**Kick-off: OTDR plug-in module for the portable optical test mainframe**

Field crews who maintain single-mode cable need to find length, loss, splices and breaks from one end of the fibre. We will give them an OTDR module, 1310 and 1550 nm, that plugs into our mainframe's free bay. Plan for 1,500 a year.

The host is fixed. Heights are from the bay's lower panel line, depths from the host's front face.
- Mouth: 117 mm wide from height 0.5 to 17.5 mm, then 96 mm wide up to 29.5 mm.
- Side grooves, 3 mm deep, take a 1.6 mm board edge with its underside at 7 mm.
- Two M4 threads, 5 mm deep, 105 mm apart at height 21 mm.
- Socket: DIN 41612 type C/2, 48 pins, row b at 11.65 mm. The module's plug ends at depth 154.4 mm. Earth pins a1 and a16 make first, b16 last. Unplugging takes up to 45 N.
- Supply: 11 to 14 V, 0.5 A at most.

Targets:
- The front covers the mouth and stays within 140 x 35 mm. With the port closed, nothing stands more than 30 mm ahead of the host.
- Mass up to 400 g.
- Dynamic range of 38 dB at 1310 nm and 36 dB at 1550 nm after three minutes of averaging.
- FC/PC port to IEC 61754-13, cleanable down to the module's own glass face without opening the case.
- Withstands a 70 N tug on the test cable and a 100 N pull at the module's grips.
- Swapped by hand, without tools or loose parts. Fasteners need under 10 N of push and leave the host's threads by themselves when undone.
- The port's closure stays attached, comes off with 3 to 20 N and keeps out dust.
- Stored fibre bends at 25 mm radius or more, with 0.4 m of each fibre kept for remaking splices.
- Works from -10 to 50 °C in dusty places.
- Mechanical parts, without optics and electronics, cost up to €70 a set. Tooling is limited to €30,000.

**Design reasoning**

**What the bay and the fibre demand**

The bay fixes the board's width, the connector's place and the outline that passes the mouth. I keep 0.5 mm clear all round: a case 116 mm wide below and 95 mm above, from height 1 to 29 mm. The stepped shape also goes in only one way up. The main loads are the 100 N pull, 50 N at each fastener, and the 70 N cable tug.

**Board below, fibre above**

The fibre could lie beside the electronics. At the 25 mm limit, a loop with a 54 mm fused coupler in its straight side is over 50 mm wide and 100 mm long. It would take more than a quarter of the board, so the fibre goes on top.

The board is 122 mm wide and runs in the grooves on its bare tinned edges, which earth the module early if the grooves are bare metal. Its top is at 8.6 mm and the cover's inside at 28 mm. Spacers 12 mm tall carry a fibre tray 7 mm high, with 0.4 mm left over. That is less than a 0.9 mm fibre, so none can slip over the rim.

I lay the turns at 30 mm radius or more, since loss at 1550 nm rises quickly in tighter bends. The tray's outer wall is 90 mm across, which suits the 93 mm inside the upper case.

**A folded case**

A die-cast case would be stiff, but its dies would use up a tooling budget that the plastic and rubber parts need. Milled shells need no dies but waste most of the block. The €70 target therefore leads to two folded sheets: a chassis under the board and a cover that drops straight on.

The sheet is 1 mm 5052-H32 aluminium. The two pieces hold roughly 45 cm³, so about 120 g. In 1 mm steel they would weigh about 350 g and take the module from 325 g to some 555 g, well over the limit. Four spring finger strips on the board press on the cover's skirts to earth it.

**From the grips to the connector**

The pull enters at the fasteners, 52.5 mm from the centre, and leaves the front plate at two M2.5 panel screws, 22 mm from it. The moment is 50 N x 30.5 mm = 1,525 Nmm. The plate is weakest across the port's opening, where 31 - 15.2 = 15.8 mm of height remains. At 2 mm thick, with no help from the parts behind, the stress is 1,525 / (15.8 x 2² / 6) = 145 MPa against a yield of 193. A 1.6 mm plate would reach 226 MPa and bend for good.

Behind the plate, the screws clamp the chassis's front wall and two forked ears of the cover against an aluminium port bracket. The chassis passes the pull on to the board through its standoffs, and the cover through six tongues that sit in slots in the board.

**Screws that stay with the panel**

The host has M4 threads, so I use two thumbscrews, which also serve as grips. Loose screws would get lost. Each one runs in a brass bush flared into the plate, and a lip staked in the bush's bore catches a collar on the screw. The screw floats 0.3 mm each way to find its thread.

Each moves 4 mm. Its spring has 0.6 mm wire, a 6.8 mm mean diameter and three active coils, so its rate is 70,000 x 0.6⁴ / (8 x 6.8³ x 3) = 1.2 N/mm. It is 9.4 mm long when free and 8.1 mm when fitted, and gives 1.6 N with the screw out and 6.4 N with it home. Undone, the screw's tip lies flush with the plate's back.

**A port that opens from the front**

A standard bulkhead adapter with a plug behind it would hide our own glass face inside the case. Here the sprung ferrule sits in the port bracket, and the FC adapter is held by four M2 screws from the front. Take it off and the ferrule stands bare, 0.6 mm ahead of the bracket.

A nickel silver guide pressed into the adapter holds a floating zirconia sleeve, and its collar centres the adapter on the bracket with 0.04 mm of play. The ferrule's spring has a rate of 70,000 x 0.6⁴ / (8 x 3.8³ x 5) = 4.1 N/mm. Compressed by 2 mm when fitted, it gives about 8 N, and 10 N once a plug has pushed the ferrule back 0.5 mm.

A cable tug pulls the bracket's arms against the front wall and plate. They bear just above the port's axis, so the panel screws only have to keep the bracket from tipping.

**A cap that cannot wander off**

An EPDM cap stretches over a PC-ABS shroud around the port, with 0.25 mm of grip per side and two beads. Its moulded tether ends in a T. The T passes through the port's opening, slides along a slot in the plate and is shut in by the shroud. The 30 mm limit leaves room for a cap long enough to hold: it ends 24.7 mm ahead of the host.

**Light out, light back**

Two pulsed lasers, 150 and 110 mW, feed a fused combiner and a 50/50 coupler. The returning light goes to an avalanche photodiode under a folded shield. I estimate returns of 5.8 and 2.4 µW from the longest pulse and 0.02 pW of noise after averaging. That gives 5 log(5.8 µW / 0.02 pW) = 42 dB, and 40 dB at 1550 nm.

The module takes about 3 W. Vents would let dust in, so the case stays without them. Over 0.05 m² at 10 W/m²K the case runs about 6 K above the air round it.

**Processes for 1,500 a year**

Plate, chassis, cover and shield are laser-cut; the last three are folded, with inside radii of one thickness and open corners. Bracket and diode clamps are milled from bar. Screws, bushes, adapter, guide and spring cup are turned, which asks for thread reliefs and stock drill sizes. Only the tray, shroud and cap need moulds, with draft and, under the tray's tabs, windows in place of slides. The springs are coiled from stainless wire with closed ends. The board is six-layer FR4 with its parts on the upper side.

Lasers, photodiode, fused parts, ferrule, sleeve, connector, finger strips, shield clips and standard fasteners are bought.

**Putting it together**

1. Press standoffs and nuts into the chassis. Populate, wash and test the board, push on the shield and fix the board down.
2. Load ferrule and spring into the bracket, close it with the cup, and set it behind the front wall.
3. Set the thumbscrews and bushes in the plate, slide in the tether and heat-stake the shroud.
4. Join plate and bracket loosely and screw on the adapter.
5. Fit the tray, splice, lay the fibre and calibrate.
6. Drop on the cover and screw its rear. Dock the module in a gauge bay and only then tighten the panel screws.

**Check against the brief**

- Bay outline, grooves, threads and plug position: met, with 0.5 mm round the case and beside the board in its grooves, 4 mm of screw in the host's 5 mm of thread, row b at 11.65 mm and the plug's end at 154.4 mm. Pins a1 and a16 lead by 0.8 mm and b16 lags by as much.
- Supply: 3 W / 11 V = 0.27 A, to be tested.
- Front: met, 125 x 31 mm within 140 x 35 mm, and 24.7 mm ahead of the host where 30 mm is allowed.
- Mass: 325 g as modelled, against 400 g. The board's small components are not in it and have 75 g left, so this is open until they are weighed.
- Dynamic range: to be tested; 42 and 40 dB estimated.
- Port: FC/PC interface drawn with an M8 x 0.75 barrel and a 2.18 mm key slot, its fit to be gauged; cleaning from the front met, but it takes a screwdriver.
- 100 N pull, 70 N tug and 45 N of unplugging: to be tested. The plate's margin on yield is only 1.3, and I expect the panel screws to move about 0.4 mm under the pull. If the plate stays bent, it must be thicker than 2 mm.
- Swap by hand: met for tools, loose parts and push, which is 6.4 N against 10 N. Release from the host's threads is to be tested, since the retracted tips lie flush with the plate's back and have no spare clearance. The screw's 5.4 mm thread must first be shortened to give some.
- Cap: attached; pull-off force and dust to be tested. It will not keep out water.
- Fibre: 30 mm radius against 25 mm, met. Stored length, about 0.45 to 0.6 m each, to be confirmed on the first build.
- Temperature: to be tested.
- Dust in the case: not shown. The 1 mm slots beside the cover's ears, a 0.8 mm gap above the plug and smaller ones round the rear wall and in the board's tongue slots are open and need seals.
- Cost and tooling: not costed. Folded sheet and only three moulded parts serve both, but prices for the parts and moulds must be set against €70 and €30,000 before release.

Two more points are open. Setting the panel screws needs a gauge bay on the line, whose cost belongs in that sum. On the far range the receiver may need about 2 µs to recover from a strong reflection, which hides some 200 m of fibre beyond the pulse's own length. Its recovery has to be worked out, and I must ask you how long a blind stretch the crews can work with.

design.py (build123d, millimetres) builds the pieces and their assembly, and ends with product, the parts list, where each made piece names the folder of its shop programs. Its other words: bodies: what moves as one, the first standing still; joins: how the copies of a body hold; joints: a tree, each at 0 in the pose drawn; flexible: thin and springy; stops: copies that meet at the end of a range; springs: their two ends; cables: drawn only; order: each copy with the way it comes from, and how far; show: about six seconds of the product at work; stands: false if it is held, hung or bolted down; mounted: what a wall, door or bench holds; set: formed after fitting; part_of: the larger machine; limbs: a latch, tab or flap that bends as part of its piece; yearly: how many are made in a year; spec: the ratings, loads, sizes and flows of such a product; aside: pushed off its place meanwhile; tools: tool points with their payload. Part 1 of 2:

FILE: design.py
"""Plug-in OTDR module, 1310 / 1550 nm. The back of the front plate is y = 0; the host lies toward +y."""
from math import asin, copysign, cos, radians, sin

from build123d import *


# Front plate
PLATE_W, PLATE_H, PLATE_T, PLATE_R = 125, 31, 2, 4
THUMB_X, THUMB_Z = 52.5, 21
PANEL_X, PANEL_Z = 22, 23.5
PORT_Z = PLATE_H / 2
M2, M2_CORE, M25, M25_CORE, CLEAR_M25, WIDE_M25 = 2, 1.6, 2.5, 2.05, 2.9, 3.2

# Cover; the left step mirrors the right one
SHEET, BEND_R = 1, 1
CASE_L, TOP_X, TOP_Z, STEP_X, STEP_Z = 150, 47.5, 29, 58, 17
EAR_W, RELIEF_W, RELIEF_L = 9, 1, 3.5  # two ears are bent down from the front edge for the panel screws
EAR_Z = 19.5
TONGUE_YS, TONGUE_W, TONGUE_Z, TONGUE_LEAD = (11.5, 75, 138.5), 5, 5, 1  # tongues that take the unplugging pull into the board
LIP_X, LIP_Z, REAR_X, REAR_Z = 44, 18, 36, 22  # rear lip and its two screws
FINGERS, FINGER_PITCH, FINGER_SLIT, FINGER_T = 11, 4.75, 0.8, 0.1  # contact strips inside the skirts
FINGER_LINE = [(-4, 0.05), (-1.5, 0.05), (0.2, 4), (-1.2, 6.2)]  # out from the skirt's inside and up from the board

# Chassis under the board
FLOOR_Z, WALL_PLAY, SIDE_X, HEAD_WINDOW = 1, 0.5, 56.5, (4.6, 9)
STANDOFF_D, CLINCH_D = 4.2, 4.2

# Board: its tinned edges run in the host's card guides
BOARD_X, BOARD_Z, BOARD_T, BOARD_GAP, BOARD_LEAD = 61, 7, 1.6, 0.5, 1
BOARD_TOP = BOARD_Z + BOARD_T
BOARD_HOLE, SLOT_W, SLOT_L = 2.7, 1.6, TONGUE_W + 0.6
FRONT_NOTCH, REAR_NOTCH = (16, 19.5), (82, 2.5)  # width and depth

# Host connector to IEC 60603-2 (DIN 41612) type C/2, 48 pins
PITCH, COLUMNS, ROWS, PIN, PIN_HOLE = 2.54, 16, 3, 0.6, 1
PLUG_W, SHELL_W, SHELL_H, SHELL_DROP, SHELL_WALL = 53.9, 47, 11.1, 2.5, 1.2
PLUG_EDGE, PLUG_BODY, PLUG_NOSE, PLUG_EAR_X, PLUG_EAR_H, EAR_HOLE = 5.3, 6.7, 12.7, 24.13, 6, 2.85
PIN_TIP, PIN_LEAD = PLUG_NOSE - 1.2, 0.8  # earth on a1 and a16 leads by so much, and the presence pin b16 lags
PLUG_Y = CASE_L - BOARD_GAP - REAR_NOTCH[1] - PLUG_EDGE  # row a

# Captive thumbscrews, ISO metric M4 into the host
KNOB_D, KNOB_H, KNOB_FACE_D, KNOB_CHAMFER, KNOB_SLOT = 10.5, 5, 8, 0.6, (1, 1.2)
KNURL_TEETH, KNURL_DEPTH = 36, 0.25
THUMB_M, THUMB_PITCH, THUMB_THREAD_L, STOP_D, STOP_L, NECK_D, TRAVEL = 4, 0.7, 5.4, 4.2, 0.6, 3, 4
BUSH_FLANGE_D, BUSH_FLANGE_H, BUSH_SEAT_D, BUSH_SEAT_H, BUSH_TUBE_D, BUSH_H = 11, 0.7, 8.5, 1.2, 6, 5.3
BUSH_BORE, BUSH_SHANK_D, BUSH_HOLE, FLARE, NOSE_BORE, NOSE_H = 4.9, 6.45, 6.5, 0.5, 4.3, 1.3
KEEPER_D, KEEPER_H = 3.6, 0.5  # the lip that keeps the screw, which floats 0.3 each way in it
NECK_L, KNOB_Y = TRAVEL + NOSE_H, -PLATE_T - BUSH_H - TRAVEL
STEM_L = NECK_L + STOP_L + THUMB_THREAD_L
SCREW_SPRING = {"wire": 0.6, "outer": 7.4, "active_coils": 3, "free_length": 9.4, "fitted_length": BUSH_H + TRAVEL - BUSH_SEAT_H}

# Port shroud and dust cap
SHROUD_W, SHROUD_H, SHROUD_R, SHROUD_L, SHROUD_T, DRAFT, ROOT_R = 25.6, 17.8, 4, 9, 1.2, 0.6, 0.4
SHROUD_FLANGE, SHROUD_FLOOR, WELL_W, WELL_Z, NOTCH_W, BEAD_W, BEAD_D, BEAD_H, BEAD_AT = 1.2, 2, 18.4, 1.1, 14.5, 14, 1.4, 0.35, 3.8
PEG_X, PEG_Y, PEG_D, PEG_HOLE, PEG_HEAD = 10.6, 5.4, 2, 2.1, 3.8  # the shroud's pegs, staked in countersinks behind the plate
CAP_W, CAP_H, CAP_L, CAP_R, CAP_EDGE, CAP_DRAFT, CAP_RECESS = 29, 21.5, 20.7, 5.5, 3, 2, (14, 11, 0.3)
CAP_GRIP, CAP_LEAD, CAP_END = 0.25, 0.6, 2
STRAP_W, STRAP_T, LUG_AT, LUG_L = 4, 1, 2.7, 4
LOOP = [(17, 5.2), (21, 9.2), (26, 10.7), (28.5, 7.2), (27, 3), (23.5, 0)]  # the tether's middle line, across and forward
ROOT_X, ROOT_SLOT, HEAD_D, HEAD_L = 14.9, (16.2, 4.4), 3.6, 8.5  # the tether ends in a T behind a slot in the plate

# FC/PC adapter to IEC 61754-13
FC_SQUARE, FC_CORNER_D, FC_FLANGE, FC_L, FC_HOLES = 15, 19.4, 3, 7.7, 9.5
FC_M, FC_PITCH, FC_BORE, FC_DEPTH, FC_KEY, FC_KEY_L = 8, 0.75, 6.1, 3.7, 2.18, 2.9
FC_COLLAR_D, FC_COLLAR_H, FC_RELIEF_D, FC_RELIEF_W = 8.6, 0.3, 7, 1.1
FC_CLEAR, FC_CBORE, FC_CBORE_H, FC_FERRULE = 2.2, 4.1, 1.5, 2.5
GUIDE_D, GUIDE_L, GUIDE_MOUTH, GUIDE_CONE, GUIDE_LIP = 4.4, 6.7, 2.7, 3.6, 0.7
GUIDE_SEAT, GUIDE_TIGHT, GUIDE_PLAY, SPIGOT_D, SPIGOT_L, GUIDE_TAIL = 5, 0.03, 0.04, 6, 1, 6.1
SLEEVE_D, SLEEVE_L, SLEEVE_BORE, SLEEVE_SEAT = 3.2, 11.4, 3.3, 5.6
FC_Y, CAP_Y = -PLATE_T - SHROUD_T, -PLATE_T - SHROUD_FLOOR  # the adapter's seat and the cap's mouth

# Port bracket with the sprung ferrule, measured back from the adapter's seat
BOSS_W, BOSS_H, BOSS_PLAY, BRACKET_L, ARM_X, ARM_H, ARM_R, ARM_STEP = 13.5, 15, 0.1, 18.2, 26.5, 6.5, 6.5, 16.5
BOSS_L, SPIGOT_SEAT, M2_TAP, M2_DRILL, M25_TAP, M25_DRILL = SHEET - FC_Y, SPIGOT_L + 0.1, 6, 7.5, 7, 8.5
TAIL_BORE, TAIL_SEAT, FERRULE_SEAT, FERRULE_CONE, CUP_CORE, CUP_TAP = 4.6, 6.4, 7.4, 3.9, 7.2, 7.6
FERRULE_D, FERRULE_L, COLLAR_AF, COLLAR_L, SHANK_D, TAIL_D, TAIL_L, FERRULE_TRAVEL = FC_FERRULE - 0.001, 8, 4.5, 2, 3, 2, 7, 1
KEY_POCKET = (COLLAR_AF + 0.1, 6, 1.6)  # width, length and corner radius of the pocket that keys the hexagon collar
CUP_THREAD_L, CUP_RELIEF, CUP_HEAD_D, CUP_HEAD_L, CUP_BORE, CUP_MOUTH, CUP_FLOOR, CUP_HOLE = 6.4, 1.5, 9, 3, 4.7, 5.5, 5, 2.2
FERRULE_SPRING = {"wire": 0.6, "outer": 4.4, "active_coils": 5, "free_length": 8.8,
                  "fitted_length": BRACKET_L + CUP_HEAD_L - CUP_FLOOR - FERRULE_SEAT - COLLAR_L}
SHANK_L = FERRULE_SPRING["fitted_length"] - FERRULE_TRAVEL

LASER_XS, APD_X, DIODE_Y = (12, 30), -23, 22
DIODE_D, DIODE_L, BOOT_L, LEAD_D, LEAD_PITCH, LEAD_OUT, LEAD_HOLE = 5.98, 14, 11, 0.45, 1.8, 3, 0.7
CLAMP_W, CLAMP_L, CLAMP_H, CLAMP_BORE, CLAMP_SLIT, CLAMP_SCREW_X, CLAMP_Y = 16, 8, 9, 6, 0.8, 5.5, 28
DIODE_XS, DIODE_Z = (*LASER_XS, APD_X), BOARD_TOP + CLAMP_H / 2
SHIELD_W, SHIELD_L, SHIELD_H, SHIELD_T, SHIELD_Y, SHIELD_NOTCH = 25, 30, 10, 0.3, 19.5, 6.6
CLIP_L, CLIP_H, CLIP_T, CLIP_GAP, CLIP_DY = 6.5, 1.3, 0.15, 0.26, 9

# Fibre tray: a raceway for the spare turns runs round the splices and the fused parts
TRAY_W, TRAY_L, TRAY_H, TRAY_T, TRAY_R, TRAY_Y, TRAY_LEDGE = 90, 127, 7, 1.5, 34.5, 80.5, 0.8
SPACER_H, SPACER_AF, SPACER_THREAD, WASHER_D, WASHER_HOLE, WASHER_T = 12, 5, 6, 6, 2.7, 0.5
POST_X, POST_DY, WINDOW, WINDOW_X, WINDOW_R = 39, 60, (44, 89), 1, 15
RACE_W, FENCE_T, FENCE_L, FENCE_DY = 6, 1.2, 74, 27
TAB_XS, TAB_YS, TAB_W, TAB_L, TAB_T = (-6, 6), (-22, 0, 22), 5, 4.5, 1.2
COMB_DYS, LANE_H, SEAT_PLAY = (-10, 10), 3.4, 0.25
SPLICE_D, SPLICE_L, SPLICE_XS = 2.4, 40, (-34.3, -30.8, -27.3, -23.8, 26)
FUSED_D, FUSED_L, COMBINER_X, COUPLER_X = 3, 54, 34, 29.8
FIBRE_D, FIBRE_R, FIBRE_PITCH, LAYERS = 0.9, 30, 1, 4
FENCE_X = TRAY_W / 2 - TRAY_T - RACE_W
TRAY_Z = BOARD_TOP + SPACER_H
LANE_Z = TRAY_Z + LANE_H

POSTS = [(x, TRAY_Y + dy) for dy in (-POST_DY, POST_DY) for x in (-POST_X, POST_X)]
PLUG_EARS = [(x, PLUG_Y + PITCH) for x in (-PLUG_EAR_X, PLUG_EAR_X)]
CLAMP_SCREWS = [(x + dx, CLAMP_Y) for x in DIODE_XS for dx in (-CLAMP_SCREW_X, CLAMP_SCREW_X)]
SLOTS = [(x, y) for x in (SHEET / 2 - STEP_X, STEP_X - SHEET / 2) for y in TONGUE_YS]
STRIP_YS = [(a + b) / 2 for a, b in zip(TONGUE_YS, TONGUE_YS[1:])]
PEGS = [(x, y) for x in (-PEG_X, PEG_X) for y in (-PEG_Y, PEG_Y)]
CLIPS = [(APD_X + way * (SHIELD_W - SHIELD_T) / 2, SHIELD_Y + dy) for way in (-1, 1) for dy in (-CLIP_DY, CLIP_DY)]
OUTER_R = BEND_R + SHEET
ON_FLOOR, INWARD = (Align.CENTER, Align.CENTER, Align.MIN), (Align.MAX, Align.CENTER)


def both(x, *rest):
    return [(-x, *rest), (x, *rest)]


def turned(*outline):
    """Revolves an outline of (diameter, z) about Z."""
    with BuildPart() as part:
        with BuildSketch(Plane.XZ):
            Polygon(*[(d / 2, z) for d, z in outline], align=None)
        revolve(axis=Axis.Z)
    return part.part


def bent(points, thickness=SHEET):
    """Section of a sheet along its middle line, with an inside radius of one thickness."""
    with BuildSketch() as section:
        with BuildLine():
            FilletPolyline(*points, radius=1.5 * thickness)
        trace(line_width=thickness)
    return section.sketch


def wall_openings():
    """In the chassis's front wall. Their play lets plate and port be set to the host's threads."""
    with BuildSketch() as openings:
        with Locations((0, PORT_Z)):
            Rectangle(BOSS_W + 2 * WALL_PLAY, BOSS_H + 2 * WALL_PLAY)
        with Locations(both(PANEL_X, PANEL_Z)):
            Circle(WIDE_M25 / 2)
        with Locations((ROOT_X, PORT_Z)):
            RectangleRounded(*HEAD_WINDOW, 0.5)
    return openings.sketch


def make_front_plate():
    with BuildPart() as part:
        with BuildSketch():
            with Locations((0, PLATE_H / 2)):
                RectangleRounded(PLATE_W, PLATE_H, PLATE_R)
            with Locations(both(PANEL_X, PANEL_Z)):
                Circle(CLEAR_M25 / 2, mode=Mode.SUBTRACT)
            with Locations((0, PORT_Z)):  # the tether slides from the port's opening into its slot, and the shroud shuts it in
                Rectangle(BOSS_W + 2 * BOSS_PLAY, BOSS_H + 2 * BOSS_PLAY, mode=Mode.SUBTRACT)
                RectangleRounded(*ROOT_SLOT, 0.3, align=(Align.MIN, Align.CENTER), mode=Mode.SUBTRACT)
        extrude(amount=PLATE_T)
        with Locations([Location(at, (180, 0, 0)) for at in both(THUMB_X, THUMB_Z, 0)]):
            CounterSinkHole(BUSH_HOLE / 2, BUSH_HOLE / 2 + FLARE, counter_sink_angle=90)
        with Locations([Location((x, PORT_Z + y, 0), (180, 0, 0)) for x, y in PEGS]):
            CounterSinkHole(PEG_HOLE / 2, PEG_HEAD / 2, counter_sink_angle=90)
    return part.part


def ear_reliefs():
    with BuildSketch() as reliefs:
        with Locations(both(PANEL_X, 0)), GridLocations(EAR_W + RELIEF_W, 0, 2, 1):
            SlotOverall(2 * RELIEF_L, RELIEF_W, rotation=90)
    return reliefs.sketch


def tongue_outline():
    """(y, z) of a tongue, about its middle."""
    half = [(TONGUE_W / 2, BOARD_TOP), (TONGUE_W / 2, TONGUE_Z + TONGUE_LEAD), (TONGUE_W / 2 - TONGUE_LEAD, TONGUE_Z)]
    return [(-y, z) for y, z in half] + half[::-1]


def make_cover():
    """It drops straight on; its forked ears are clamped between the chassis's wall and the port bracket."""
    half, ear = SHEET / 2, 1.5 * SHEET
    side = [(TOP_X - half, TOP_Z - half), (TOP_X - half, STEP_Z - half), (STEP_X - half, STEP_Z - half), (STEP_X - half, BOARD_TOP)]
    with BuildPart() as part:
        with BuildSketch(Plane.XZ):
            add(bent([(-x, z) for x, z in reversed(side)] + side))
        extrude(amount=-CASE_L)
        with BuildSketch(Plane.XY.offset(TOP_Z)):
            add(ear_reliefs())
            with Locations(both(PANEL_X, 0)):
                Rectangle(EAR_W, 2 * (SHEET + OUTER_R))
        extrude(amount=-SHEET, mode=Mode.SUBTRACT)
        with BuildSketch(Plane.YZ.offset(-PANEL_X), Plane.YZ.offset(PANEL_X)):
            add(bent([(RELIEF_L, TOP_Z - half), (ear, TOP_Z - half), (ear, EAR_Z)]))
        extrude(amount=EAR_W / 2, both=True)
        with BuildSketch(Plane.XZ):
            with Locations(both(PANEL_X, EAR_Z)):
                SlotCenterToCenter(2 * (PANEL_Z - EAR_Z), WIDE_M25, rotation=90)
        extrude(amount=-RELIEF_L, mode=Mode.SUBTRACT)
        with BuildSketch(Plane.YZ):
            add(bent([(CASE_L - 1, TOP_Z - half), (CASE_L + OUTER_R - half, TOP_Z - half), (CASE_L + OUTER_R - half, LIP_Z)]))
        extrude(amount=LIP_X, both=True)
        with BuildSketch(Plane.YZ.offset(-STEP_X), Plane.YZ.offset(STEP_X - SHEET)):
            with Locations([(y, 0) for y in TONGUE_YS]):
                Polygon(*tongue_outline(), align=None)
        extrude(amount=SHEET)
        with Locations([Location(at, (-90, 0, 0)) for at in both(REAR_X, CASE_L + OUTER_R, REAR_Z)]):
            Hole(WIDE_M25 / 2, OUTER_R)
    return part.part


def end_wall(rear):
    """(x, z) of an end wall above its bend, from right to left: it follows the cover's section, with play."""
    inset = SHEET + WALL_PLAY
    top = TOP_Z - (OUTER_R if rear else inset)
    step, riser, side, root = STEP_Z - inset, TOP_X - inset, STEP_X - inset, SIDE_X - OUTER_R
    half = [(root, FLOOR_Z + OUTER_R), (side, BOARD_Z), (side, step - BEND_R), (side - BEND_R, step), (riser, step), (riser, top - BEND_R), (riser - BEND_R, top)]
    if rear:
        half += [(SHELL_W / 2 + 0.5, top), (SHELL_W / 2 + 0.5, BOARD_TOP - SHELL_DROP - 0.4)]
    return half + [(-x, z) for x, z in reversed(half)]


def make_chassis():
    middle, tangent = FLOOR_Z + SHEET / 2, FLOOR_Z + OUTER_R
    front, rear, side = SHEET / 2, CASE_L + SHEET / 2, SIDE_X - SHEET / 2
    with BuildPart() as part:
        with BuildSketch(Plane.XZ.offset(-OUTER_R)):
            add(bent([(-side, BOARD_Z), (-side, middle), (side, middle), (side, BOARD_Z)]))
        extrude(amount=-(CASE_L + SHEET - 2 * OUTER_R))
        with BuildSketch(Plane.YZ):
            add(bent([(front, tangent + 1), (front, middle), (rear, middle), (rear, tangent + 1)]))
        extrude(amount=SIDE_X - OUTER_R, both=True)
        with BuildSketch(Plane.XZ):
            Polygon(*end_wall(rear=False), align=None)
            add(wall_openings(), mode=Mode.SUBTRACT)
        extrude(amount=-SHEET)
        with BuildSketch(Plane.XZ.offset(-CASE_L)):
            Polygon(*end_wall(rear=True), align=None)
            with Locations(both(REAR_X, REAR_Z)):
                Circle(CLINCH_D / 2, mode=Mode.SUBTRACT)
        extrude(amount=-SHEET)
        with Locations(POSTS + PLUG_EARS):
            Hole(STANDOFF_D / 2)
    return part.part


def board_outline():
    front, rear = BOARD_GAP + SHEET, CASE_L - BOARD_GAP
    with BuildSketch() as outline:
        with Locations((0, (front + rear) / 2)):
            Rectangle(2 * BOARD_X, rear - front)
        chamfer(outline.vertices(), BOARD_LEAD)
        for y, (width, depth) in ((front, FRONT_NOTCH), (rear, REAR_NOTCH)):
            with Locations((0, y)):
                RectangleRounded(width, 2 * depth, 1, mode=Mode.SUBTRACT)
        with Locations(SLOTS):
            SlotOverall(SLOT_L, SLOT_W, rotation=90, mode=Mode.SUBTRACT)
    return outline.sketch


def make_main_board():
    with BuildPart() as part:
        extrude(board_outline(), amount=BOARD_T)
        with Locations(POSTS + CLAMP_SCREWS):
            Hole(BOARD_HOLE / 2)
        with Locations(PLUG_EARS):
            Hole(EAR_HOLE / 2)
        with Locations((0, PLUG_Y - PITCH)), GridLocations(PITCH, PITCH, COLUMNS, ROWS):
            Hole(PIN_HOLE / 2)
        with Locations([(x, DIODE_Y - LEAD_OUT) for x in DIODE_XS]), GridLocations(LEAD_PITCH, 0, 3, 1):
            Hole(LEAD_HOLE / 2)
    return part.part


def make_thumbscrew():
    """z = 0 is the knob's underside."""
    tip, stop = -STEM_L, -NECK_L - STOP_L
    with BuildPart() as part:
        add(turned((0, tip), (THUMB_M - 1, tip), (THUMB_M, tip + 0.5), (THUMB_M, stop - 0.3), (STOP_D, stop), (STOP_D, -NECK_L), (NECK_D, -NECK_L), (NECK_D, 0),
                   (KNOB_D - 0.6, 0), (KNOB_D, 0.3), (KNOB_D, KNOB_H - KNOB_CHAMFER), (KNOB_FACE_D, KNOB_H), (0, KNOB_H)))
        with BuildSketch():
            with PolarLocations(KNOB_D / 2, KNURL_TEETH):
                RegularPolygon(KNURL_DEPTH, 4)
        extrude(amount=KNOB_H, mode=Mode.SUBTRACT)
        with Locations((0, 0, KNOB_H)):
            Box(KNOB_SLOT[0], 2 * KNOB_D, 2 * KNOB_SLOT[1], mode=Mode.SUBTRACT)
    return part.part


def bush_body():
    """(diameter, z) from under the flange up to the end of the nose, on which the knob seats."""
    return [(BUSH_SHANK_D, 0), (BUSH_FLANGE_D, 0), (BUSH_FLANGE_D, BUSH_FLANGE_H - 0.3), (BUSH_FLANGE_D - 0.6, BUSH_FLANGE_H), (BUSH_SEAT_D, BUSH_FLANGE_H),
            (BUSH_SEAT_D, BUSH_SEAT_H), (BUSH_TUBE_D, BUSH_SEAT_H), (BUSH_TUBE_D, BUSH_H - 0.2), (BUSH_TUBE_D - 0.4, BUSH_H)]


def make_screw_bush():
    """As set, from behind, with the knob on the anvil: a hollow punch passes over the thread and stakes the bore's step in as the keeper,
    and a cone flares the rim into the plate. z = 0 is the plate's face."""
    back, step = -PLATE_T, BUSH_H - NOSE_H
    with BuildPart() as part:
        add(turned((BUSH_HOLE + 2 * FLARE, back), (BUSH_SHANK_D, back + FLARE), *bush_body(), (NOSE_BORE, BUSH_H), (NOSE_BORE, step + KEEPER_H),
                   (KEEPER_D, step + KEEPER_H), (KEEPER_D, step), (BUSH_BORE, step), (BUSH_BORE, back + FLARE), (BUSH_BORE + 2 * FLARE, back)))
    return part.part


def make_spring(spring):
    with BuildPart() as part:
        Cylinder(spring["outer"] / 2, spring["fitted_length"], align=ON_FLOOR)
        Hole(spring["outer"] / 2 - spring["wire"])
    return part.part


def make_screw_spring():
    return make_spring(SCREW_SPRING)


def make_ferrule_spring():
    return make_spring(FERRULE_SPRING)


def walled_floor(width, length, radius, wall, height, ledge, floor, floor_radius):
    """A moulded floor with a drafted wall on it, rounded at both roots."""
    with BuildPart() as part:
        with BuildSketch():
            RectangleRounded(width + 2 * ledge, length + 2 * ledge, floor_radius)
        extrude(amount=floor)
        with BuildSketch(Plane.XY.offset(floor)):
            RectangleRounded(width, length, radius)
        extrude(amount=height - floor, taper=DRAFT)
        with BuildSketch(Plane.XY.offset(floor)):
            RectangleRounded(width - 2 * wall, length - 2 * wall, radius - wall)
        extrude(amount=height, taper=-DRAFT, mode=Mode.SUBTRACT)
        inside, ledge_face = part.faces().filter_by(Plane.XY).group_by(Axis.Z)[1].sort_by(lambda face: len(face.inner_wires()))
        fillet(inside.edges() + ledge_face.inner_wires()[0].edges(), ROOT_R)
    return part.part

def shroud_with(peg):
    """z = 0 lies on the plate. The adapter's flange stands free in the well, and comes off without it."""
    with BuildPart() as part:
        add(walled_floor(SHROUD_W, SHROUD_H, SHROUD_R, SHROUD_T, SHROUD_L, SHROUD_FLANGE, SHROUD_FLOOR, SHROUD_R + SHROUD_FLANGE))
        with GridLocations(0, SHROUD_H + 2 * SHROUD_FLANGE, 1, 2):  # the notches free the beads in the mould
            Box(NOTCH_W, 2 * SHROUD_FLANGE, BEAD_AT, align=ON_FLOOR, mode=Mode.SUBTRACT)
        with BuildSketch(Plane.YZ):
            with Locations(both(SHROUD_H / 2 + BEAD_H - BEAD_D / 2, BEAD_AT)):
                Circle(BEAD_D / 2)
        extrude(amount=BEAD_W / 2, both=True)
        inside = SHROUD_H - 2 * SHROUD_T
        Box(BOSS_W + WALL_PLAY, inside, 2 * BEAD_AT, mode=Mode.SUBTRACT)
        with BuildPart(Plane.XY.offset(WELL_Z), mode=Mode.SUBTRACT) as well:
            Box(WELL_W, inside, SHROUD_FLOOR, align=ON_FLOOR)
            fillet(well.edges(), ROOT_R)
        with Locations(PEGS):
            add(peg)
    return part.part


def make_shroud():
    """As set, with the pegs' ends melted flush into the plate's countersinks."""
    return shroud_with(turned((0, 0), (PEG_D, 0), (PEG_D, (PEG_HEAD - PEG_D) / 2 - PLATE_T), (PEG_HEAD, -PLATE_T), (0, -PLATE_T)))


def cap_hollow():
    with BuildPart() as part:
        with BuildSketch():
            RectangleRounded(SHROUD_W - 2 * CAP_GRIP, SHROUD_H - 2 * CAP_GRIP, SHROUD_R)
        extrude(amount=CAP_L - CAP_END, taper=DRAFT)
        fillet(part.edges().group_by(Axis.Z)[-1], CAP_END)
        with BuildSketch():  # lead-in
            RectangleRounded(SHROUD_W + 2 * (CAP_LEAD - CAP_GRIP), SHROUD_H + 2 * (CAP_LEAD - CAP_GRIP), SHROUD_R + CAP_LEAD)
        extrude(amount=2 * CAP_LEAD, taper=35)
    return part.part


def make_dust_cap():
    """z = 0 is the mouth. The tether is moulded as the loop that it hangs in"""
    lug, foot = (CAP_W / 2 - 0.6, LUG_AT), (ROOT_X + 2 * STRAP_T, STRAP_T / 2 + 0.1 - SHROUD_FLOOR)
    head = CAP_Y - HEAD_D / 2
    with BuildPart() as part:
        with BuildSketch():
            RectangleRounded(CAP_W, CAP_H, CAP_R)
        extrude(amount=CAP_L, taper=CAP_DRAFT)
        fillet(part.edges().group_by(Axis.Z)[-1], CAP_EDGE)
        with BuildSketch(Plane.XY.offset(CAP_L)):
            RectangleRounded(*CAP_RECESS[:2], 1)
        extrude(amount=-CAP_RECESS[2], mode=Mode.SUBTRACT)
        with BuildSketch(Plane.XZ):
            with BuildLine():
                Spline(lug, *LOOP, foot, tangents=((1, 1), (-1, 0)))
            trace(line_width=STRAP_T)
            add(bent([(foot[0] + 0.1, foot[1]), (ROOT_X, foot[1]), (ROOT_X, head)], STRAP_T))
            with Locations(lug):
                RectangleRounded(3, LUG_L, 1)
        extrude(amount=STRAP_W / 2, both=True)
        with Locations((ROOT_X, 0, head)):
            Cylinder(HEAD_D / 2, HEAD_L, rotation=(90, 0, 0))
        add(cap_hollow(), mode=Mode.SUBTRACT)
    return part.part


def make_fc_adapter():
    """z = 0 is the seat. Barrel M8 x 0.75, key slot and bore to IEC 61754-13."""
    collar = FC_FLANGE + FC_COLLAR_H
    with BuildPart() as part:
        add(turned((GUIDE_SEAT, 0), (FC_CORNER_D, 0), (FC_CORNER_D, FC_FLANGE), (FC_COLLAR_D, FC_FLANGE), (FC_COLLAR_D, collar), (FC_RELIEF_D, collar),
                   (FC_RELIEF_D, collar + FC_RELIEF_W), (FC_M, collar + FC_RELIEF_W), (FC_M, FC_L - 0.5), (FC_M - 1, FC_L), (FC_BORE, FC_L),
                   (FC_BORE, FC_L - FC_DEPTH), (GUIDE_SEAT, FC_L - FC_DEPTH)))
        Box(FC_SQUARE, FC_SQUARE, FC_L, align=ON_FLOOR, mode=Mode.INTERSECT)
        with Locations((0, 0, FC_FLANGE)), GridLocations(FC_HOLES, FC_HOLES, 2, 2):
            CounterBoreHole(FC_CLEAR / 2, FC_CBORE / 2, FC_CBORE_H, FC_FLANGE)
        with Locations((-FC_M / 2, 0, FC_L)):
            Box(FC_M / 2, FC_KEY, 2 * FC_KEY_L, mode=Mode.SUBTRACT)
    return part.part


def guide_body():
    """(diameter, z) from the tail's rim forward, through the funnel and back to the sleeve's bore."""
    shoulder, seat, spigot, funnel = FC_L - FC_DEPTH, GUIDE_SEAT + GUIDE_TIGHT, SPIGOT_D - GUIDE_PLAY, (GUIDE_CONE - GUIDE_MOUTH) / 2
    return [(GUIDE_D, -SLEEVE_SEAT), (GUIDE_D, -SPIGOT_L), (spigot, -SPIGOT_L), (spigot, 0), (seat, 0), (seat, shoulder - 0.4), (seat - 0.3, shoulder),
            (GUIDE_D, shoulder), (GUIDE_D, GUIDE_L - 0.2), (GUIDE_D - 0.4, GUIDE_L), (GUIDE_CONE, GUIDE_L), (GUIDE_MOUTH, GUIDE_L - funnel),
            (GUIDE_MOUTH, GUIDE_L - GUIDE_LIP), (SLEEVE_BORE, GUIDE_L - GUIDE_LIP)]


def make_sleeve_guide():
    """As set, its tail rolled in behind the split sleeve. It is pressed into the adapter, and its collar centres that on the bracket."""
    with BuildPart() as part:
        add(turned(*guide_body(), (SLEEVE_BORE, -SLEEVE_SEAT), (GUIDE_MOUTH, -SLEEVE_SEAT), (GUIDE_MOUTH, 0.2 - GUIDE_TAIL),
                   (GUIDE_MOUTH + 0.4, -GUIDE_TAIL), (GUIDE_D - 0.6, -GUIDE_TAIL)))
    return part.part


def bracket_outline():
    with BuildSketch() as outline:
        Rectangle(BOSS_W, BOSS_H)
        with Locations((0, PANEL_Z - PORT_Z)):
            Rectangle(2 * ARM_X, ARM_H)
        fillet([v for v in outline.vertices() if abs(v.X) < ARM_X and v.Y > 0], ARM_R)
        fillet([v for v in outline.vertices() if abs(v.X) == ARM_X], 1)
    return outline.sketch


def make_port_bracket():
    """z = 0 is the adapter's seat, on the port's axis."""
    with BuildPart() as part:
        with BuildSketch(Plane.XY.offset(-BRACKET_L)):
            add(bracket_outline())
        extrude(amount=BRACKET_L - BOSS_L)
        with BuildSketch():
            Rectangle(BOSS_W, BOSS_H)
        extrude(amount=-BOSS_L)
        with Locations(both((ARM_X + ARM_STEP) / 2, PANEL_Z - PORT_Z, -BOSS_L)):  # room for the cover's ears
            Box(ARM_X - ARM_STEP, ARM_H, 2 * SHEET, mode=Mode.SUBTRACT)
        CounterBoreHole(GUIDE_MOUTH / 2, TAIL_BORE / 2, TAIL_SEAT)
        Hole(SPIGOT_D / 2, SPIGOT_SEAT)
        with BuildSketch(Plane.XY.offset(-FERRULE_SEAT)):
            RectangleRounded(*KEY_POCKET)
        extrude(amount=-COLLAR_L, mode=Mode.SUBTRACT)
        with Locations(Location((0, 0, -FERRULE_SEAT), (180, 0, 0))):
            CounterSinkHole(GUIDE_MOUTH / 2, FERRULE_CONE / 2, FERRULE_SEAT, counter_sink_angle=90)
        with Locations(Location((0, 0, -BRACKET_L), (180, 0, 0))):
            CounterBoreHole(CUP_CORE / 2, FC_M / 2, CUP_TAP, BRACKET_L - FERRULE_SEAT - COLLAR_L)
        with GridLocations(FC_HOLES, FC_HOLES, 2, 2):
            CounterBoreHole(M2_CORE / 2, M2 / 2, M2_TAP, M2_DRILL)
        with Locations(both(PANEL_X, PANEL_Z - PORT_Z, -BOSS_L - SHEET)):
            CounterBoreHole(M25_CORE / 2, M25 / 2, M25_TAP, M25_DRILL)
    return part.part


def make_spring_cup():
    """z = 0 is the shoulder; thread M8 x 0.75."""
    floor, funnel = CUP_FLOOR - CUP_HEAD_L, (CUP_MOUTH - CUP_BORE) / 2
    with BuildPart() as part:
        add(turned((CUP_HOLE, -CUP_HEAD_L), (CUP_HEAD_D, -CUP_HEAD_L), (CUP_HEAD_D, 0), (FC_RELIEF_D, 0), (FC_RELIEF_D, CUP_RELIEF), (FC_M, CUP_RELIEF),
                   (FC_M, CUP_THREAD_L - 0.5), (FC_M - 1, CUP_THREAD_L), (CUP_MOUTH, CUP_THREAD_L), (CUP_BORE, CUP_THREAD_L - funnel),
                   (CUP_BORE, floor), (CUP_HOLE, floor)))
    return part.part


def make_diode_clamp():
    with BuildPart() as part:
        Box(CLAMP_W, CLAMP_L, CLAMP_H, align=ON_FLOOR)
        with BuildSketch(Plane.XZ):
            with Locations((0, CLAMP_H / 2)):
                Circle(CLAMP_BORE / 2)
                Rectangle(CLAMP_W, CLAMP_SLIT, align=(Align.MIN, Align.CENTER))
        extrude(amount=CLAMP_L, both=True, mode=Mode.SUBTRACT)
        with Locations(both(CLAMP_SCREW_X, 0)):
            Hole(M25 / 2)
        with Locations((CLAMP_SCREW_X, 0)):
            Hole(CLEAR_M25 / 2, CLAMP_H / 2)
    return part.part


def make_shield():
    """It is pushed into four clips after the board is washed and tested."""
    top, corner = SHIELD_H - SHIELD_T / 2, 2 * SHIELD_T
    with BuildPart() as part:
        for plane, across, along in ((Plane.XZ, SHIELD_W, SHIELD_L), (Plane.YZ, SHIELD_L, SHIELD_W)):
            wall = (across - SHIELD_T) / 2
            with BuildSketch(plane):
                add(bent([(-wall, 0), (-wall, top), (wall, top), (wall, 0)], SHIELD_T))
            extrude(amount=along / 2 - corner, both=True)
        with BuildSketch(Plane.XZ.offset(-SHIELD_L / 2)):
            SlotCenterToCenter(CLAMP_H, SHIELD_NOTCH, rotation=90)
        extrude(amount=SHIELD_T, mode=Mode.SUBTRACT)
    return part.part


def tray_tabs():
    """Places on the inside of the wall, facing out, of the tabs that keep the turns down in the raceway."""
    x, y, corner = TRAY_W / 2 - TRAY_T, TRAY_L / 2 - TRAY_T, (TRAY_R - TRAY_T) * (1 - cos(radians(45)))
    half = [Location((x, at, 0), 0) for at in TAB_YS] + [Location((at, y, 0), 90) for at in TAB_XS]
    half += [Location((x - corner, way * (y - corner), 0), way * 45) for way in (-1, 1)]
    return half + [Rotation(0, 0, 180) * tab for tab in half]


def tab_windows():
    """The room under the tabs, which the mould reaches through the floor."""
    with BuildPart() as windows:
        with BuildSketch():
            with Locations(tray_tabs()), Locations((0.2, 0)):
                Rectangle(TAB_L + 0.2, TAB_W, align=INWARD)
        extrude(amount=TRAY_H - TAB_T, taper=DRAFT)
    return windows.part


def tray_fences():
    """The raceway's inner walls, which end on the fibre's least radius."""
    with BuildPart() as fences:
        add(walled_floor(2 * FENCE_X, 2 * (FENCE_DY + FIBRE_R), FIBRE_R, FENCE_T, TRAY_H, TRAY_LEDGE, TRAY_T, FIBRE_R))
        with BuildSketch():
            Rectangle(TRAY_W, FENCE_L)
        extrude(amount=TRAY_H - TAB_T, taper=DRAFT, mode=Mode.INTERSECT)
    return fences.part


def make_fibre_tray():
    """Its rim comes closer to the cover than a fibre is thick."""
    with BuildPart() as part:
        add(walled_floor(TRAY_W, TRAY_L, TRAY_R, TRAY_T, TRAY_H, TRAY_LEDGE, TRAY_T, 5))
        with BuildSketch(Plane.XY.offset(TRAY_T)):  # combs for the splices and the fused parts
            for way in (-1, 1):
                edge, end = WINDOW_X + way * (WINDOW[0] + 1) / 2, way * (FENCE_X - FENCE_T / 2)
                with Locations([((edge + end) / 2, y) for y in COMB_DYS]):
                    Rectangle(abs(end - edge), TRAY_T)
        extrude(amount=LANE_H + 1 - TRAY_T, taper=DRAFT)
        fillet(part.edges(Select.LAST).group_by(Axis.Z)[0], ROOT_R)
        add(tray_fences())
        with BuildSketch():
            with Locations((WINDOW_X, 0)):
                RectangleRounded(*WINDOW, WINDOW_R)
            with GridLocations(2 * POST_X, 2 * POST_DY, 2, 2):
                Circle(CLEAR_M25 / 2)
        extrude(amount=TRAY_H, mode=Mode.SUBTRACT)
        add(tab_windows(), mode=Mode.SUBTRACT)
        with BuildSketch(Plane.XY.offset(TRAY_H)):
            with Locations(tray_tabs()), Locations((0.5, 0)):
                Rectangle(TAB_L, TAB_W - 1, align=INWARD)
        extrude(amount=-TAB_T)
        with BuildSketch(Plane.XZ):
            for x, d in [(x, SPLICE_D) for x in SPLICE_XS] + [(COMBINER_X, FUSED_D), (COUPLER_X, FUSED_D)]:
                with Locations((x, LANE_H + (SEAT_PLAY + TRAY_H) / 2)):
                    SlotCenterToCenter(TRAY_H, d + SEAT_PLAY, rotation=90)
        extrude(amount=COMB_DYS[-1] + TRAY_T, both=True, mode=Mode.SUBTRACT)
    return part.part


# Bought parts

def make_screw(m, length, head_d, head_h):
    """Cross-recess pan head."""
    with BuildPart() as part:
        Cylinder(head_d / 2, head_h, align=ON_FLOOR)
        fillet(part.edges().sort_by(Axis.Z)[-1], 0.55 * head_h)
        with BuildSketch(Plane.XY.offset(head_h)):
            for turn in (0, 90):
                Rectangle(0.58 * head_d, 0.16 * head_d, rotation=turn)
        extrude(amount=-0.6 * head_h, mode=Mode.SUBTRACT)
        add(turned((0, 0), (m, 0), (m, 0.3 - length), (m - 0.6, -length), (0, -length)))
    return part.part


def make_m25(length):
    return make_screw(M25, length, 5, 2.1)


def make_standoff():
    with BuildPart() as part:
        Cylinder(STANDOFF_D / 2, BOARD_Z - FLOOR_Z, align=ON_FLOOR)
        Hole(M25 / 2)
    return part.part


def make_clinch_nut():
    return turned((M25, -0.9), (CLINCH_D, -0.9), (CLINCH_D, 0), (6.3, 0), (6.3, 1.5), (M25, 1.5))


def make_spacer():
    with BuildPart() as part:
        with BuildSketch():
            RegularPolygon(SPACER_AF / 2, 6, major_radius=False)
        extrude(amount=SPACER_H)
        Cylinder(M25 / 2, 2 * SPACER_THREAD)
        with Locations((0, 0, SPACER_H)):
            Hole(M25 / 2, SPACER_THREAD)
    return part.part


def make_washer():
    return turned((WASHER_HOLE, 0), (WASHER_D, 0), (WASHER_D, WASHER_T), (WASHER_HOLE, WASHER_T))


def make_finger_strip():
    """Along y; x = 0 is the inside of the cover's skirt, on which its fingers press."""
    with BuildPart() as part:
        with BuildSketch(Plane.XZ):
            add(bent(FINGER_LINE, FINGER_T))
        extrude(amount=(FINGERS * FINGER_PITCH - FINGER_SLIT) / 2, both=True)
        with Locations((0, 0, 0.5)), GridLocations(0, FINGER_PITCH, 1, FINGERS - 1):
            Box(FINGER_PITCH, FINGER_SLIT, STEP_Z, align=ON_FLOOR, mode=Mode.SUBTRACT)
    return part.part


def make_shield_clip():
    with BuildPart() as part:
        Box(CLIP_GAP + 2 * CLIP_T, CLIP_L, CLIP_H, align=ON_FLOOR)
        with Locations((0, 0, CLIP_T)):
            Box(CLIP_GAP, CLIP_L, CLIP_H, align=ON_FLOOR, mode=Mode.SUBTRACT)
    return part.part


def make_split_sleeve():
    with BuildPart() as part:
        Cylinder(SLEEVE_D / 2, SLEEVE_L, align=ON_FLOOR)
        Hole(FC_FERRULE / 2)
        Box(0.4, SLEEVE_D, SLEEVE_L, align=(Align.CENTER, Align.MAX, Align.MIN), mode=Mode.SUBTRACT)
    return part.part


def make_fibre_ferrule():
    """z = 0 is the front of its collar. Its tail sleeve carries the fibre out through the cup."""
    shank = -COLLAR_L - SHANK_L
    with BuildPart() as part:
        add(turned((0, FERRULE_L), (FERRULE_D - 0.6, FERRULE_L), (FERRULE_D, FERRULE_L - 0.5), (FERRULE_D, 0), (SHANK_D, 0), (SHANK_D, shank),
                   (TAIL_D, shank), (TAIL_D, shank - TAIL_L), (0, shank - TAIL_L)))
        with BuildSketch():
            RegularPolygon(COLLAR_AF / 2, 6, major_radius=False, rotation=30)
        extrude(amount=-COLLAR_L)
    return part.part


def make_diode():
    """Coaxial package with a fibre boot, along +y. Its three leads, formed into a row and bent down, leave it in that row"""
    with BuildPart() as part:
        with Locations(Rotation(-90, 0, 0)):
            add(turned((0, 0), (DIODE_D, 0), (DIODE_D, DIODE_L), (4.5, DIODE_L), (2, DIODE_L + BOOT_L), (0, DIODE_L + BOOT_L)))
        for x in (-LEAD_PITCH, 0, LEAD_PITCH):
            with BuildLine(Plane.YZ.offset(x)) as lead:
                FilletPolyline((0, 0), (-LEAD_OUT, 0), (-LEAD_OUT, BOARD_Z - 1 - DIODE_Z), radius=1)
            with BuildSketch(Plane.XZ.shift_origin((x, 0, 0))):
                Circle(LEAD_D / 2)
            sweep(path=lead.line)
    return part.part


def make_tube(d, length):
    with BuildPart() as part:
        Cylinder(d / 2, length, rotation=(90, 0, 0))
    return part.part


def make_host_connector():
    """The origin lies on the board, in the middle of row a."""
    middle = SHELL_H / 2 - SHELL_DROP
    with BuildPart() as part:
        Box(PLUG_W, PLUG_BODY, PLUG_EAR_H, align=(Align.CENTER, Align.MIN, Align.MIN))
        with Locations((0, 1, 0)):
            Box(COLUMNS * PITCH + 2, PLUG_BODY, SHELL_H - SHELL_DROP, align=(Align.CENTER, Align.MIN, Align.MIN))
        Box(COLUMNS * PITCH + 2, 2, 2 * SHELL_H, mode=Mode.SUBTRACT)
        with Locations((0, PLUG_EDGE + 0.2, middle)):
            Box(SHELL_W, PLUG_NOSE - PLUG_EDGE - 0.2, SHELL_H, align=(Align.CENTER, Align.MIN, Align.CENTER))
        with BuildSketch(Plane.XZ.offset(-PLUG_NOSE)):
            with Locations((0, middle)):
                Rectangle(SHELL_W - 2 * SHELL_WALL, SHELL_H - 2 * SHELL_WALL)
        extrude(amount=PLUG_NOSE - PLUG_BODY, mode=Mode.SUBTRACT)
        chamfer(part.faces().sort_by(Axis.Y)[-1].inner_wires()[0].edges(), 0.7)
        with Locations(both(PLUG_EAR_X, PITCH)):
            Hole(EAR_HOLE / 2)
        with BuildSketch(*[Plane.YZ.offset((k - (COLUMNS - 1) / 2) * PITCH) for k in range(COLUMNS)]):
            for row in range(ROWS):
                y, z = -row * PITCH - PIN / 2, middle + (row - 1) * PITCH + PIN / 2
                with Locations((y, z)):
                    Rectangle(PIN_TIP - y, PIN, align=(Align.MIN, Align.MAX))
                    Rectangle(PIN, z + BOARD_T + 1, align=(Align.MIN, Align.MAX))
        extrude(amount=PIN / 2, both=True)
        last = (COLUMNS - 1) / 2 * PITCH
        with Locations(both(last, PIN_TIP, middle - PITCH)):
            Box(PIN, 2 * PIN_LEAD, PIN)
        with Locations((last, PIN_TIP, middle)):
            Box(PIN, 2 * PIN_LEAD, PIN, mode=Mode.SUBTRACT)
    return part.part


def facing(x, y, z, turn=0):
    """A place whose +z points out of the front."""
    return Location((x, y, z), (90, 0, turn))


if __name__ == "__main__":
    thumbscrew, bush, spring, clamp, diode = make_thumbscrew(), make_screw_bush(), make_screw_spring(), make_diode_clamp(), make_diode()
    screw6, screw10, screw12, adapter_screw = make_m25(6), make_m25(10), make_m25(12), make_screw(M2, 6, 3.5, 1.3)
    standoff, nut, spacer, splice, fused = make_standoff(), make_clinch_nut(), make_spacer(), make_tube(SPLICE_D, SPLICE_L), make_tube(FUSED_D, FUSED_L)
    washer, strip, clip = make_washer(), make_finger_strip(), make_shield_clip()
    assembly = Compound(children=[
        Location() * make_chassis(),  # Chassis-1
        Location() * make_cover(),  # Cover-1
        facing(0, 0, 0) * make_front_plate(),  # Front plate-1

        Pos(0, 0, BOARD_Z) * make_main_board(),  # Main board-1
        *[facing(*at) * bush for at in both(THUMB_X, -PLATE_T, THUMB_Z)],  # Screw bush
        *[facing(*at) * spring for at in both(THUMB_X, -PLATE_T - BUSH_SEAT_H, THUMB_Z)],  # Screw spring
        *[facing(*at, turn) * thumbscrew for at, turn in zip(both(THUMB_X, KNOB_Y, THUMB_Z), (-50, 0))],  # Thumbscrew
        *[facing(*at, 20) * screw10 for at in both(PANEL_X, -PLATE_T, PANEL_Z)],  # Panel screw
        facing(0, FC_Y, PORT_Z) * make_port_bracket(),  # Port bracket-1
        facing(0, -PLATE_T, PORT_Z) * make_shroud(),  # Shroud-1
        facing(0, FC_Y, PORT_Z) * make_fc_adapter(),  # FC adapter-1
        facing(0, FC_Y, PORT_Z) * make_sleeve_guide(),  # Sleeve guide-1
        facing(0, FC_Y + SLEEVE_SEAT, PORT_Z) * make_split_sleeve(),  # Split sleeve-1
        *[facing(0, FC_Y - FC_FLANGE + FC_CBORE_H, PORT_Z) * at * adapter_screw for at in GridLocations(FC_HOLES, FC_HOLES, 2, 2)],  # Adapter screw
        facing(0, FC_Y + FERRULE_SEAT, PORT_Z) * make_fibre_ferrule(),  # Fibre ferrule-1
        facing(0, FC_Y + BRACKET_L + CUP_HEAD_L - CUP_FLOOR, PORT_Z) * make_ferrule_spring(),  # Ferrule spring-1
        facing(0, FC_Y + BRACKET_L, PORT_Z) * make_spring_cup(),  # Spring cup-1
        facing(0, CAP_Y, PORT_Z) * make_dust_cap(),  # Dust cap-1
        *[Pos(x, y, FLOOR_Z) * standoff for x, y in POSTS + PLUG_EARS],  # Standoff
        *[facing(*at) * nut for at in both(REAR_X, CASE_L, REAR_Z)],  # Clinch nut
        *[Location(at, (-90, 0, 0)) * screw6 for at in both(REAR_X, CASE_L + OUTER_R, REAR_Z)],  # Cover screw
        Pos(0, PLUG_Y, BOARD_TOP) * make_host_connector(),  # Host connector-1
        *[Pos(x, y, BOARD_TOP + PLUG_EAR_H) * screw12 for x, y in PLUG_EARS],  # Connector screw
        *[Pos(x, CLAMP_Y, BOARD_TOP) * clamp for x in DIODE_XS],  # Diode clamp
        *[Location((x, y, BOARD_Z), (180, 0, 0)) * screw10 for x, y in CLAMP_SCREWS],  # Clamp screw
        Pos(LASER_XS[0], DIODE_Y, DIODE_Z) * diode,  # Laser 1310-1
        Pos(LASER_XS[1], DIODE_Y, DIODE_Z) * diode,  # Laser 1550-1
        Pos(APD_X, DIODE_Y, DIODE_Z) * diode,
        *[Pos(x, y, BOARD_TOP) * clip for x, y in CLIPS],  # Shield clip
        Pos(APD_X, SHIELD_Y, BOARD_TOP + CLIP_T) * make_shield(),  # Shield-1
        *[Rot(0, 0, turn) * Pos(STEP_X - SHEET, way * y, BOARD_TOP) * strip for turn, way in ((180, -1), (0, 1)) for y in STRIP_YS],  # Finger strip
        *[Pos(x, y, BOARD_TOP) * spacer for x, y in POSTS],  # Spacer
        Pos(0, TRAY_Y, TRAY_Z) * make_fibre_tray(),  # Fibre tray-1
        *[Pos(x, y, TRAY_Z + TRAY_T) * washer for x, y in POSTS],  # Tray washer
        *[Pos(x, y, TRAY_Z + TRAY_T + WASHER_T) * screw6 for x, y in POSTS],  # Tray screw
        *[Pos(x, TRAY_Y, LANE_Z) * splice for x in SPLICE_XS],  # Splice protector
        Pos(COMBINER_X, TRAY_Y, LANE_Z) * fused,  # Combiner-1
        Pos(COUPLER_X, TRAY_Y, LANE_Z) * fused,  # Coupler-1
    ])


def swerve(start, end, body="frame"):
    """A fibre that leaves start toward +y and rises in two equal arcs through the tray's window; its last point is left to the laps."""
    a, b = Vector(start), Vector(end)
    side = Vector(b.X - a.X, 0, b.Z - a.Z)
    radius = ((b.Y - a.Y) ** 2 + side.length ** 2) / (4 * side.length)
    turn = asin((b.Y - a.Y) / 2 / radius)
    step = lambda t: side.normalized() * radius * (1 - cos(t)) + Vector(0, radius * sin(t), 0)
    way = lambda t: side.normalized() * sin(t) + Vector(0, cos(t), 0)
    points = [(a + step(t), way(t)) for t in (0, turn / 2, turn)] + [(b - step(turn / 2), way(turn / 2))]
    return [["frame" if k else body, list(p), list(w)] for k, (p, w) in enumerate(points)]


def track(slot):
    """Half width, half length, height and corner radius of a fibre's lap in the raceway, which fills in layers from the wall inward."""
    inset, layer = TRAY_T + (1 + slot // LAYERS) * FIBRE_PITCH, slot % LAYERS
    return TRAY_W / 2 - inset, TRAY_L / 2 - inset, TRAY_Z + TRAY_T + (layer + 0.6) * FIBRE_PITCH, TRAY_R - inset


def laps(slot, start, end, straight=True):
    """A fibre from start to end, with about half a metre in the raceway as the spare for splicing. It leaves toward the nearer end of the tray."""
    (x, y, z, r), side, way = track(slot), copysign(1, start[0]), copysign(1, start[1] - TRAY_Y)
    race = [(-side * x, z, r), (side * x, z, r)] + [(-side * x, z, r)] * (start[0] * end[0] > 0)
    lanes = [(start[0], start[2], FIBRE_R), *race, (end[0], end[2], FIBRE_R)]
    points = [(*start, 0, way)] * straight
    for before, after in zip(lanes, lanes[1:]):
        across = copysign(1, after[0] - before[0])
        apart = abs(after[0] - before[0]) > before[2] + after[2]
        for (at, level, bend), out, angles in ((before, across, (0, 45, 90)), (after, -across, (90,) * apart + (135, 180))):
            points += [(at + out * bend - across * bend * cos(t), TRAY_Y + way * (y - bend + bend * sin(t)), z + (level - z) * cos(t) ** 2, across * sin(t), way * cos(t))
                       for t in map(radians, angles)]
        way = -way
    return [["frame", [x, y, z], [dx, dy, 0]] for x, y, z, dx, dy in points + [(*end, 0, way)]]


def pigtail(slot, start, side, end, body="frame"):
    x, y, z, r = track(slot)
    entry = (side * (FIBRE_R + r - x), TRAY_Y + y - FIBRE_R, z)
    return swerve(start, entry, body) + laps(slot, entry, end, straight=False)


splice_end = lambda k, way: (SPLICE_XS[k], TRAY_Y + way * SPLICE_L / 2, LANE_Z)
fused_end = lambda x, way: (x, TRAY_Y + way * FUSED_L / 2, LANE_Z)
FIBRES = [
    *[pigtail(slot, (DIODE_XS[k], DIODE_Y + DIODE_L + BOOT_L, DIODE_Z), 1, splice_end(k, 1)) for k, slot in enumerate((1, 0, 2))],
    pigtail(3, (0, FC_Y + FERRULE_SEAT + COLLAR_L + SHANK_L + TAIL_L, PORT_Z), -1, splice_end(4, 1), "ferrule"),
    *[laps(4 + k, splice_end(k, -1), fused_end(x, -1)) for k, x in enumerate((COMBINER_X, COMBINER_X, COUPLER_X, COUPLER_X))],
    # the outputs of combiner and coupler to their splices
    laps(8, fused_end(COMBINER_X, 1), splice_end(3, 1)),
    laps(9, fused_end(COUPLER_X, 1), splice_end(4, -1)),
]


def copies(name, count):
    return [f"{name}-{k + 1}" for k in range(count)]


def thread(male, d, pitch, start, end):
    return {"male": male, "d": d, "pitch": pitch, "from": [0, 0, start], "to": [0, 0, end]}


UP, DOWN, FRONT, BACK = [0, 0, 1], [0, 0, -1], [0, -1, 0], [0, 1, 0]
THUMBS = [("left screw", -THUMB_X, 1), ("right screw", THUMB_X, 2)]
SCREW_TURN, CAP_SWING, CAP_BEND = 360 * TRAVEL / THUMB_PITCH, 65, LOOP[-1]
DIODES = ["Laser 1310-1", "Laser 1550-1", "Photodiode-1"]
CAP_ASIDE = {"Dust cap-1": [CAP_W, -CAP_L, 0]}  # it hangs on its tether
CONTACTS = copies("Finger strip", 4) + copies("Shield clip", 4)
TRAY_PARTS = [*copies("Splice protector", 5), "Combiner-1", "Coupler-1"]

product = {
    "name": "Plug-in OTDR module",
    "yearly": 1500,
    "part_of": "portable optical test mainframe",
    "stands": False,
    "mounted": ["Front plate-1"],  # the host's guides also carry the board's edges
    "pieces": {
        "Chassis": {"folder": "chassis", "material": "aluminium 5052-H32", "finish": "aluminium"},
        "Cover": {"folder": "cover", "material": "aluminium 5052-H32", "finish": "aluminium"},
        "Front plate": {"folder": "front_plate", "material": "aluminium 5052-H32", "finish": "#1a1f28 paint"},
        "Main board": {"folder": "main_board", "material": "FR4", "finish": "#55534f plastic"},
        "Screw bush": {"folder": "screw_bush", "material": "brass C260", "finish": "nickel", "set": True},
        "Screw spring": {"folder": "screw_spring", "material": "stainless steel 304", "finish": "stainless steel"},
        "Thumbscrew": {"folder": "thumbscrew", "material": "free-cutting steel 11SMnPb30", "finish": "nickel",
                       "threads": [thread(True, THUMB_M, THUMB_PITCH, -NECK_L - STOP_L, -STEM_L)]},
        "Port bracket": {"folder": "port_bracket", "material": "aluminium 6061-T6", "finish": "aluminium",
                         "threads": [thread(False, FC_M, FC_PITCH, -BRACKET_L, CUP_TAP - BRACKET_L)]},
        "Shroud": {"folder": "shroud", "material": "PC-ABS", "finish": "#181c24 plastic", "set": True},
        "FC adapter": {"folder": "fc_adapter", "material": "brass C360", "finish": "nickel",
                       "threads": [thread(True, FC_M, FC_PITCH, FC_L, FC_FLANGE + FC_COLLAR_H + FC_RELIEF_W)]},
        "Sleeve guide": {"folder": "sleeve_guide", "material": "nickel silver", "finish": "nickel", "set": True},
        "Ferrule spring": {"folder": "ferrule_spring", "material": "stainless steel 304", "finish": "stainless steel"},
        "Spring cup": {"folder": "spring_cup", "material": "brass C360", "finish": "nickel",
                       "threads": [thread(True, FC_M, FC_PITCH, CUP_THREAD_L, CUP_RELIEF)]},
        "Dust cap": {"folder": "dust_cap", "material": "rubber EPDM", "finish": "black rubber"},
        "Diode clamp": {"folder": "diode_clamp", "material": "aluminium 6061-T6", "finish": "aluminium"},
        "Shield": {"folder": "shield", "material": "nickel silver", "finish": "nickel"},
        "Fibre tray": {"folder": "fibre_tray", "material": "PC-ABS V0", "finish": "light grey plastic"},
        "Panel screw": {"bought": "ISO7045 M2.5x10", "finish": "nickel"},
        "Cover screw": {"bought": "ISO7045 M2.5x6"},
        "Tray screw": {"bought": "ISO7045 M2.5x6"},
        "Tray washer": {"bought": "ISO7089 M2.5"},
        "Clamp screw": {"bought": "ISO7045 M2.5x10"},
        "Connector screw": {"bought": "ISO7045 M2.5x12"},
        "Adapter screw": {"bought": "cross-recess pan head screw JIS B1111 M2x6", "material": "stainless steel 304", "finish": "stainless steel",
                          "grams": 0.2, "threads": [thread(True, M2, 0.4, 0, -6)]},
        "Standoff": {"bought": "STANDOFF M2.5x6"},
        "Clinch nut": {"bought": "CLINCH M2.5"},
        "Spacer": {"bought": "hexagon spacer M2.5 x 12, 5 across flats, male-female", "material": "brass C360", "finish": "brass", "grams": 2.1,
                   "threads": [thread(True, M25, 0.45, 0, -SPACER_THREAD), thread(False, M25, 0.45, SPACER_H, SPACER_H - SPACER_THREAD)]},
        "Host connector": {"bought": "DIN 41612 type C/2 male connector, 48 pins, right angle, a1 and a16 leading, b16 lagging",
                           "material": "PBT-GF30 V0", "finish": "light grey plastic", "grams": 8},
        "Finger strip": {"bought": "solder-on EMI finger strip, 11 fingers at 4.75, 0.1 thick, 0.6 deflection", "material": "phosphor bronze", "finish": "tin",
                         "grams": 0.4, "flexible": True},
        "Shield clip": {"bought": "surface-mount shield clip 6.5 long for 0.3 sheet", "material": "stainless spring steel 301", "finish": "tin", "grams": 0.02, "flexible": True},
        "Split sleeve": {"bought": "zirconia split sleeve 2.5 x 11.4", "material": "ceramic", "finish": "white plastic", "grams": 0.2},
        "Fibre ferrule": {"bought": "2.5 mm PC zirconia ferrule with hexagon collar, tail sleeve and single-mode fibre", "material": "ceramic", "finish": "white plastic", "grams": 0.8},
